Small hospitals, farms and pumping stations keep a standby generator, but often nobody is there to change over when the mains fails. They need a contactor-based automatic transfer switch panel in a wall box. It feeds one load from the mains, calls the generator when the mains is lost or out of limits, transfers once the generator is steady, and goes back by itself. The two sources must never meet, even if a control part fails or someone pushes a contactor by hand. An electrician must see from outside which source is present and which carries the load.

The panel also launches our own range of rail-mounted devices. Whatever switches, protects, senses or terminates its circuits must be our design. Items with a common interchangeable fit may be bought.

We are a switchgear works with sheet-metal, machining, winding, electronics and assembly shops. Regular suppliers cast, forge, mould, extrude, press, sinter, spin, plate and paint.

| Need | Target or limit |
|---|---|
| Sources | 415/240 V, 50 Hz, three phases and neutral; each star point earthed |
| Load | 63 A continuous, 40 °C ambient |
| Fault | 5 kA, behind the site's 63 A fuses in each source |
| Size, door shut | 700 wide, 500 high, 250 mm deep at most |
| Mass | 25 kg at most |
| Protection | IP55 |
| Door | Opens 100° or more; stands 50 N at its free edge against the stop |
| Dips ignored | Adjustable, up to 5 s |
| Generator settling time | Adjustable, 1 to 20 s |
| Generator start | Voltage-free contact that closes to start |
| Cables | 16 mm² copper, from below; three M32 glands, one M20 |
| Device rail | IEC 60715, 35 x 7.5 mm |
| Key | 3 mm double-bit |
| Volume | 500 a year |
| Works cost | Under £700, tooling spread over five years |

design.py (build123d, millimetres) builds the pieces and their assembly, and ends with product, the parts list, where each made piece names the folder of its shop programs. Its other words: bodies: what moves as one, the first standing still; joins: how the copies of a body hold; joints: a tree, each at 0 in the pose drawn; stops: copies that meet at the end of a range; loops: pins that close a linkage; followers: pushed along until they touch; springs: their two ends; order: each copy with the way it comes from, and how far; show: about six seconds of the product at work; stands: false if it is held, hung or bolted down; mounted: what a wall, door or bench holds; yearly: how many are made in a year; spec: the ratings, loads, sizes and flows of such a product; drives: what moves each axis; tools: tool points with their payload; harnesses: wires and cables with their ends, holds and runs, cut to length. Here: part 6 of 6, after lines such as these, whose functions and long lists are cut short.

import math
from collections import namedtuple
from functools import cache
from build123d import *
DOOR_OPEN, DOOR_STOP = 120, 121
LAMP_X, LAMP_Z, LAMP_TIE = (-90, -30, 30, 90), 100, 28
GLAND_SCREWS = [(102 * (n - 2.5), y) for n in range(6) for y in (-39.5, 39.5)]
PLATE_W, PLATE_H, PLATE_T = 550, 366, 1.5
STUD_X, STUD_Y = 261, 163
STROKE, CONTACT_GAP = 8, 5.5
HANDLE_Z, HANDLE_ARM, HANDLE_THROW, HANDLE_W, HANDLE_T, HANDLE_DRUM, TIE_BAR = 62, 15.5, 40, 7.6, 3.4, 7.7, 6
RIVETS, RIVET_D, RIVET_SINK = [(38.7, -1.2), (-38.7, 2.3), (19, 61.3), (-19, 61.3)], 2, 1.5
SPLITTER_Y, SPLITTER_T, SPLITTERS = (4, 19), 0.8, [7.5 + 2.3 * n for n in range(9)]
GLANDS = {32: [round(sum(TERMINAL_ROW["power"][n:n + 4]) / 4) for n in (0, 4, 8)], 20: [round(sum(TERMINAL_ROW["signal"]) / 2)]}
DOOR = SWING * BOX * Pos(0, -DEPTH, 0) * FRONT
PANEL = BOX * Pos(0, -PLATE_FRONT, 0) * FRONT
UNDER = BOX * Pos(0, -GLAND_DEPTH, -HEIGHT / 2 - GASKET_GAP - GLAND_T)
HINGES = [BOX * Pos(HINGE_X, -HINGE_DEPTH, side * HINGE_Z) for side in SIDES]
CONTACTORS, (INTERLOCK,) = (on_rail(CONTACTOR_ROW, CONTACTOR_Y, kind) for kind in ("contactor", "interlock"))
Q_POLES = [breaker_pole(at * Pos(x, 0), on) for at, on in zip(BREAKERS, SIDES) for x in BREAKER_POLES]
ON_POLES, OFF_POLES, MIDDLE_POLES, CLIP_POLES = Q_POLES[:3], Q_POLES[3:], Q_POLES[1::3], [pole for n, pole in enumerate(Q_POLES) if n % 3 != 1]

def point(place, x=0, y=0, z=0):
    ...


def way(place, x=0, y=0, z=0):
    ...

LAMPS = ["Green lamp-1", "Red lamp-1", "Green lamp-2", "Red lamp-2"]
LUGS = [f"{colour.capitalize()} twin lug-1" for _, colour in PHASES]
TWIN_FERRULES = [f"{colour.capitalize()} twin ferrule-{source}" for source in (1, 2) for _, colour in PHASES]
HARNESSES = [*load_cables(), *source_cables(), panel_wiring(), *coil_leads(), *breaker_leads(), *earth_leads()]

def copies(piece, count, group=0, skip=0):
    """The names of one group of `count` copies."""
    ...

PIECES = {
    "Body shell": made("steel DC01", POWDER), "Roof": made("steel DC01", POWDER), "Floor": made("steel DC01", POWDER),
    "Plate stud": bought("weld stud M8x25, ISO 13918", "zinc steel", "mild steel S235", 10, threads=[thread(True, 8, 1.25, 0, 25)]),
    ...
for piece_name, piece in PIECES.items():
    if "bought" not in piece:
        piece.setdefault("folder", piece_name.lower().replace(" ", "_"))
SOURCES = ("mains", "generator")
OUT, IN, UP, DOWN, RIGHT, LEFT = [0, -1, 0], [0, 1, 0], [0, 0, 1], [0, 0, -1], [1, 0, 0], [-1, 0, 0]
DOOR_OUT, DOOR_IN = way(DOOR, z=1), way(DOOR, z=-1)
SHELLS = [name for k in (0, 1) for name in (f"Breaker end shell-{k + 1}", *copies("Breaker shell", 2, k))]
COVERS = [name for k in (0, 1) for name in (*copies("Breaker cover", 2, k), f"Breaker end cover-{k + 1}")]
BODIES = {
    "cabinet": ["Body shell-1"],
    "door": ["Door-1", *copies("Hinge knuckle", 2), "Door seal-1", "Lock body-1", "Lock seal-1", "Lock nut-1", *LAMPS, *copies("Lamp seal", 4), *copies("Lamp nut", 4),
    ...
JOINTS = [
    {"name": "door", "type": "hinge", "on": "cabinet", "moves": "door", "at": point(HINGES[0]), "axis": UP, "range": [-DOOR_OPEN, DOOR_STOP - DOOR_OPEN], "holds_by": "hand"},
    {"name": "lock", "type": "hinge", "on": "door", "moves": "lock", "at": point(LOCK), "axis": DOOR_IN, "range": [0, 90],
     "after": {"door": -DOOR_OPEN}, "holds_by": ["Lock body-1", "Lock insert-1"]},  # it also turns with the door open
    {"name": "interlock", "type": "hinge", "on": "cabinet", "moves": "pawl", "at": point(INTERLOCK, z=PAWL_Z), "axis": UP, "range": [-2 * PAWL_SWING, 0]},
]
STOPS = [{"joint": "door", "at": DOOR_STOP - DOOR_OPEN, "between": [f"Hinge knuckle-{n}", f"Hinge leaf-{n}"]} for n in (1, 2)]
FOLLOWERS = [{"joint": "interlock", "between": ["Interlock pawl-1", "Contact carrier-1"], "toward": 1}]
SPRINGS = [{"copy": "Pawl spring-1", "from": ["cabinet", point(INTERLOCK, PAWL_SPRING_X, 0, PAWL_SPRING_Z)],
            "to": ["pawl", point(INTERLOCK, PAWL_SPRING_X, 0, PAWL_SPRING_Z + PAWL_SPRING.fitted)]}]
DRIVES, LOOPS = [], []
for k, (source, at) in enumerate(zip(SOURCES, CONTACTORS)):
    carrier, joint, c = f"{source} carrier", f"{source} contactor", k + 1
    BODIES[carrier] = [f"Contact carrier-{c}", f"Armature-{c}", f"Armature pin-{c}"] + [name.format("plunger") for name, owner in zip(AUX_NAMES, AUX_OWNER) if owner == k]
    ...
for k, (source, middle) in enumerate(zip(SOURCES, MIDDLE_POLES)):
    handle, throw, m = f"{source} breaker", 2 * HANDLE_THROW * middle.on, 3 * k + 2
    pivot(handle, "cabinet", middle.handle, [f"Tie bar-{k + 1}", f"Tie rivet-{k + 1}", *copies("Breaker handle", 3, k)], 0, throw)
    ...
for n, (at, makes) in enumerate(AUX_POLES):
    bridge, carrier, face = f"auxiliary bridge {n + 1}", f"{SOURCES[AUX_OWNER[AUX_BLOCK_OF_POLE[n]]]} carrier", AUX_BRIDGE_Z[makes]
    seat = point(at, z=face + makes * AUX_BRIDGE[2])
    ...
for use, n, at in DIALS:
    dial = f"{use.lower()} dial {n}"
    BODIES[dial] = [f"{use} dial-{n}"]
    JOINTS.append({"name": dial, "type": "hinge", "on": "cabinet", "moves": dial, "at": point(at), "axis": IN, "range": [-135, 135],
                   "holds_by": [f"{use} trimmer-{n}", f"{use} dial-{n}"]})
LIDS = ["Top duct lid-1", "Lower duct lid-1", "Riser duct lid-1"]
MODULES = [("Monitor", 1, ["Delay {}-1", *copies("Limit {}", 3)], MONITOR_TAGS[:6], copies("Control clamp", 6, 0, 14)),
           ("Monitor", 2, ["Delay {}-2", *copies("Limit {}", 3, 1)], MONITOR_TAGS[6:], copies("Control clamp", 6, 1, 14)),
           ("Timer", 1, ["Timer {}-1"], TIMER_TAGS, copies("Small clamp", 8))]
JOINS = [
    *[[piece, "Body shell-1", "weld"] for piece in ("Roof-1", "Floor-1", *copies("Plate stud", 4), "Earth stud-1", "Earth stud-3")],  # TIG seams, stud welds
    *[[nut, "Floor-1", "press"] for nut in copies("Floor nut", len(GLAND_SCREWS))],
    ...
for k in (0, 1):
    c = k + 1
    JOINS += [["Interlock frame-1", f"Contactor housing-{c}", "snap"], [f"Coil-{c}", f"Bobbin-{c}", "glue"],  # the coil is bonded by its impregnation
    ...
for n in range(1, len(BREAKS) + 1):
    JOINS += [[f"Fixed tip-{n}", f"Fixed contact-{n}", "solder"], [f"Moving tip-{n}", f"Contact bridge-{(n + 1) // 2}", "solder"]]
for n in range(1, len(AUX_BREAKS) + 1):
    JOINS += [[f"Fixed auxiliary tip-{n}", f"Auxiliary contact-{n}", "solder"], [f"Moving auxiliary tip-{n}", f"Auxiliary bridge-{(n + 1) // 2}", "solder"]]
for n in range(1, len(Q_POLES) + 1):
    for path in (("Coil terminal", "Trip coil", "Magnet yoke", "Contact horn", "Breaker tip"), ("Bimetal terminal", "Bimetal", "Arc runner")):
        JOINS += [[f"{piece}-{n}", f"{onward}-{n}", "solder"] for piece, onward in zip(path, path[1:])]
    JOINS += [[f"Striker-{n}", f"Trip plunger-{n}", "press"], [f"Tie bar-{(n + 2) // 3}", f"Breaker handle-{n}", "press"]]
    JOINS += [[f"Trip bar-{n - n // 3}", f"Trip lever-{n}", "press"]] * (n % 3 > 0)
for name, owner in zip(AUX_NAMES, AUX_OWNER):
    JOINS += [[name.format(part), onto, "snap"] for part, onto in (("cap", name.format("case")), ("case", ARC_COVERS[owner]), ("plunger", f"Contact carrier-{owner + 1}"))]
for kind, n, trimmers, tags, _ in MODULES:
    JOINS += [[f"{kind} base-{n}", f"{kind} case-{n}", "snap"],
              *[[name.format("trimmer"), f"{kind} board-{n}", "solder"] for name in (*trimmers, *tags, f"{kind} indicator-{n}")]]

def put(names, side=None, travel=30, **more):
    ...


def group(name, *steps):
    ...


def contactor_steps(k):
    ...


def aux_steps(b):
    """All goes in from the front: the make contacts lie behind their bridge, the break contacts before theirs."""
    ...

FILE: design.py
def pole_steps(k, p):
    """One pole of a breaker, laid into its shell from the open side."""
    n, sits = 3 * k + p, SOURCES[k].capitalize()

    def terminal(end, side):
        return [put(f"Breaker clamp-{end}", side), put(f"Breaker screw-{end}", OUT)]

    def laid_in(name, *steps):
        return [group(f"{name} {n}", *steps), put(f"@{name} {n}", RIGHT)]

    clip = [put(f"{piece}-{2 * k + (p + 1) // 2}", RIGHT) for piece in ("Breaker clip", "Clip spring") if p != 2]
    return laid_in(
        "breaker pole", put(SHELLS[n - 1]), put(copies("Breaker pin", 2, n - 1) + copies("Splitter plate", len(SPLITTERS), n - 1), RIGHT), *clip,
        *laid_in("calibration", put(f"Calibration nut-{n}"), put(f"Calibration screw-{n}", DOWN)),
        put(f"{sits} handle spring-{p}", RIGHT), put(f"Breaker handle-{n}", RIGHT),
        *laid_in("mechanism", put(f"Contact lever-{n}"), put(f"Contact arm-{n}", LEFT), put(f"{sits} arm spring-{p}", LEFT), put(f"Trip lever-{n}", LEFT), put(f"Trip spring-{n}", LEFT)),
        put([f"{sits} opening spring-{p}", f"Toggle link-{n}"] + [f"Trip bar-{2 * k + p}"] * (p < 3), RIGHT),
        *laid_in("magnetic release", put(f"Magnet yoke-{n}"), put(f"Contact horn-{n}", IN), put(f"Breaker tip-{n}", DOWN), put(f"Trip coil-{n}", OUT), put(f"Coil terminal-{n}", UP),
                 put(f"Trip tube-{n}", DOWN), group(f"plunger {n}", put(f"Trip plunger-{n}"), put(f"Striker-{n}", DOWN)), put(f"@plunger {n}", DOWN),
                 put(f"Plunger spring-{n}", DOWN), put(f"Pole piece-{n}", DOWN), *terminal(2 * n - 1, UP)),
        *laid_in("thermal release", put(f"Bimetal terminal-{n}"), put(f"Bimetal-{n}", UP), put(f"Arc runner-{n}", UP), *terminal(2 * n, DOWN)),
        put(COVERS[n - 1], RIGHT))


def breaker_steps(k):
    return [group(f"{SOURCES[k]} breaker", *[step for p in (1, 2, 3) for step in pole_steps(k, p)],
                  put(copies("Breaker rivet", len(RIVETS), k), RIGHT, 60), put(f"Tie bar-{k + 1}", way(MIDDLE_POLES[k].handle, z=1)),
                  put(f"Tie rivet-{k + 1}", RIGHT, 60)),
            put(f"@{SOURCES[k]} breaker", OUT, 160)]


def module_steps(kind, n, trimmers, tags, clamps):
    name, half = f"{kind.lower()} {n}", len(clamps) // 2
    return [group(name, put(f"{kind} case-{n}"),
                  group(f"{name} board", put(f"{kind} board-{n}"), *[put([t.format("trimmer"), t.format("dial")], RIGHT) for t in trimmers],
                        put(f"{kind} indicator-{n}", RIGHT), *[put(tag, RIGHT) for tag in tags],
                        put(clamps[:half], UP), put(clamps[half:], DOWN), put([clamp.replace("-", " screw-") for clamp in clamps], OUT),
                        *[put(seat, side) for seat, side in zip(copies(f"{kind} clamp seat", 2, n - 1), (UP, DOWN))]),
                  put(f"@{name} board", IN, 90), put(f"{kind} base-{n}", IN)),
            put(f"@{name}", OUT, 160)]


def terminal_steps(use, n, clamp, skip):
    name, (upper, lower) = f"{use.lower()} terminal {n}", copies(clamp, 2, n - 1, skip)
    return [group(name, put(f"{use} terminal-{n}"),
                  group(f"{name} metal", put(f"{use} current bar-{n}"), put(upper, UP), put(lower, DOWN), put(copies(f"{clamp} screw", 2, n - 1, skip), OUT)),
                  put(f"@{name} metal", RIGHT),
                  *([put(f"{use} end cover-{max(n // 4, 1)}", RIGHT)] if n % {"Power": 4, "Signal": 2, "Earth": 2}[use] == 0 else [])),
            put(f"@{name}", OUT, 160)]


ORDER = [
    put("Body shell-1"), put("Roof-1", UP, 40), group("floor", put("Floor-1"), put(copies("Floor nut", len(GLAND_SCREWS)), UP)), put("@floor", DOWN, 40),
    put(copies("Plate stud", 4), OUT, 210), put("Earth stud-1", path=[[-30, 0, 0], [0, -70, 0]]), put("Earth stud-3", path=[[30, 0, 0], [0, -70, 0]]),
    put(copies("Hole plug", 2), OUT), put(copies("Hinge leaf", 2), RIGHT),
    *[put(copies(piece, 4), path=[[0, 11, 0], [-25, 0, 0], [0, -50, 0]]) for piece in ("Hinge washer", "Hinge screw")],
    group("gland plate", put("Gland plate-1"), put([*copies("Large blanking plug", 3), "Small blanking plug-1"], DOWN),
          put([*copies("Large plug nut", 3), "Small plug nut-1"], UP), put("Gland gasket-1", UP), put(copies("Floor washer", len(GLAND_SCREWS)), UP)),
    put("@gland plate", DOWN), *[put(copies(piece, len(GLAND_SCREWS)), DOWN) for piece in ("Floor lock washer", "Floor screw")],
    group("chassis",
          put("Mounting plate-1"), put(copies("DIN rail", 3), OUT), put(copies("Rail screw", 9), OUT),
          put(["Top duct-1", "Lower duct-1"], OUT), put("Riser duct-1", OUT, 70), put(copies("Duct screw", 8), OUT, 80),
          put(copies("Neutral bar foot", 4), OUT, 70), put(copies("Foot screw", 4), OUT, 70), put(copies("Neutral bar", 2), OUT, 60),
          put(copies("Bar fixing screw", 4), OUT, 60), put(copies("Neutral screw", 16), OUT, 60), put([*copies("Neutral label", 2), "Tie mount-1"], OUT, 70),
          group("changeover pair",
                contactor_steps(0), put("@mains contactor"),
                group("interlock", put("Interlock frame-1"), put("Interlock pawl-1", RIGHT), put("Pawl pin-1", UP, 45), put("Pawl spring-1", RIGHT)),
                put("@interlock", RIGHT), contactor_steps(1), put("@generator contactor", RIGHT)),
          put("@changeover pair", OUT, 80),
          *[step for b in range(3) for step in aux_steps(b)],
          *breaker_steps(0), *breaker_steps(1),
          *[step for module in MODULES for step in module_steps(*module)],
          put("Relay socket-1", OUT, 160), put(copies("Socket screw", 14), OUT, 150), put(["Start relay-1", "Relay cover-1", "Relay LED-1", "Relay resistor-1", *copies("Relay lead", 4)], OUT, 140),
          *[step for n in range(1, 13) for step in terminal_steps("Power", n, "Power clamp", 0)],
          *[step for n in (1, 2) for step in terminal_steps("Signal", n, "Small clamp", 8)],
          *terminal_steps("Earth", 1, "Earth clamp", 0),
          *[put(bracket, OUT, 160) for bracket in copies("End bracket", 14)], put(copies("Bracket screw", 14), OUT, 160),
          put(LUGS + TWIN_FERRULES, path=[[0, 0, 22], [0, -80, 0]]),
          put(LIDS[0], path=[[0, -4, 0], [560, 0, 0]]), put(LIDS[1], OUT, 110), put(LIDS[2], OUT, 110), put([*copies("Circuit label", 5), "Signal label-1", "Earth label-1"], OUT, 110)),
    put(copies("Plate spacer", 4), OUT, 210),
    # The plate is taller than the opening: it goes in tilted, onto the lower studs first
    put("@chassis", turn={"at": point(PANEL, 0, -STUD_Y - 8, -PLATE_T), "axis": RIGHT, "angle": 15}, path=[[0, -16, 0], [0, 0, 6], [0, -220, 0]]),
    put(copies("Plate washer", 4), OUT, 200), put(copies("Plate nut", 4), OUT, 200), put(copies("Tie mount", 2, skip=8), path=[[-30, 0, 0], [0, -130, 0]]),
    group("door",
          put("Door-1"), put([*copies("Hinge knuckle", 2), "Earth stud-2"], DOOR_IN), put("Door seal-1", DOOR_IN),
          put("Lock seal-1", DOOR_OUT), put(["Lock body-1", "Lock insert-1"], DOOR_OUT, 40),
          *[put(piece, DOOR_IN) for piece in ("Lock nut-1", "Lock cam-1", "Cam lock washer-1", "Cam screw-1")],
          put(copies("Lamp seal", 4), DOOR_OUT), put(LAMPS, DOOR_OUT, 60), put(copies("Lamp nut", 4), DOOR_IN, 55),
          put(["Earth nut-3", *copies("Tie mount", 7, skip=1)], DOOR_IN, 50), put("Earth washer-2", DOOR_IN, 50)),
    put("@door", turn={"at": point(HINGES[0]), "axis": UP, "angle": 90 - DOOR_OPEN}, path=[[30, 0, 0], [0, -40, 0]]),
    put("Hinge pin-1", path=[[0, 0, -62], [0, -3, 0]]), put("Hinge pin-2", path=[[0, 0, 62], [0, -3, 0]]),
    *[put(piece, path=[[-35, 0, 0], [0, -70, 0]]) for piece in ("Earth nut-1", "Earth washer-1", *copies("Earth lug", 2), "Earth lock washer-1", "Earth nut-2")],
    *[put(piece, DOOR_IN, 50) for piece in ("Earth lug-3", "Earth lock washer-2", "Earth nut-4")],
    put("Earth nut-5", path=[[35, 0, 0], [0, -70, 0]]),
]

product = {
    "name": "63 A contactor automatic transfer switch panel",
    "yearly": 500,
    "pieces": PIECES,
    "bodies": BODIES,
    "joins": JOINS,
    "joints": JOINTS,
    "stops": STOPS,
    "loops": LOOPS,
    "followers": FOLLOWERS,
    "springs": SPRINGS,
    "drives": DRIVES,
    "harnesses": HARNESSES,
    "order": ORDER,
    "stands": False,
    "mounted": ["Body shell-1"],
    "show": [
        {"move": {"generator breaker": -2 * HANDLE_THROW, "timer dial 1": 60}, "seconds": 0.6},
        {"move": {"mains contactor": STROKE}, "seconds": 0.5},
        {"move": {"mains contactor": 0}, "seconds": 0.5},
        {"move": {"generator contactor": STROKE}, "seconds": 0.5},
        {"move": {"generator contactor": 0}, "seconds": 0.5},
        {"move": {"mains contactor": STROKE}, "seconds": 0.5},
        {"move": {"door": -DOOR_OPEN}, "seconds": 1.8},
        {"move": {"lock": 90}, "seconds": 0.5},
        {"light": True, "seconds": 0.8},
    ],
    "spec": {
        "mates": [["DIN rail-1", "DIN rail"], ["DIN rail-3", "DIN rail"],
                  ["Contactor base-1", "DIN foot", point(CONTACTORS[0]), OUT], [SHELLS[5], "DIN foot", point(Q_POLES[5].case), OUT],
                  *[[f"{piece}-1", "DIN foot"] for piece in ("Monitor base", "Timer base", "Power terminal", "End bracket")],
                  ["Door-1", "22 mm hole", point(DOOR, LAMP_X[0], LAMP_Z), DOOR_OUT], ["Green lamp-1", "22 mm device"],
                  *[["Gland plate-1", f"gland hole M{d}", point(UNDER, places[0]), DOWN] for d, places in GLANDS.items()],
                  ["Start relay-1", "relay 14 blade"], ["Relay socket-1", "relay socket 14"]],
        "swap": {"pull": OUT, "grip": "Relay cover-1", "release": "friction", "live": False, "tools": False},
        # Fault and impulse ratings are estimates for the power circuit behind 63 A fuses; the loss warms the shut box by 14 K
        "volts": 415, "amps": 63, "hz": 50, "ka": 5, "bil_kv": 6, "watts_lost": 50, "cooling": "AN", "ip": "IP55",
        "grams": 20000,
    },
}
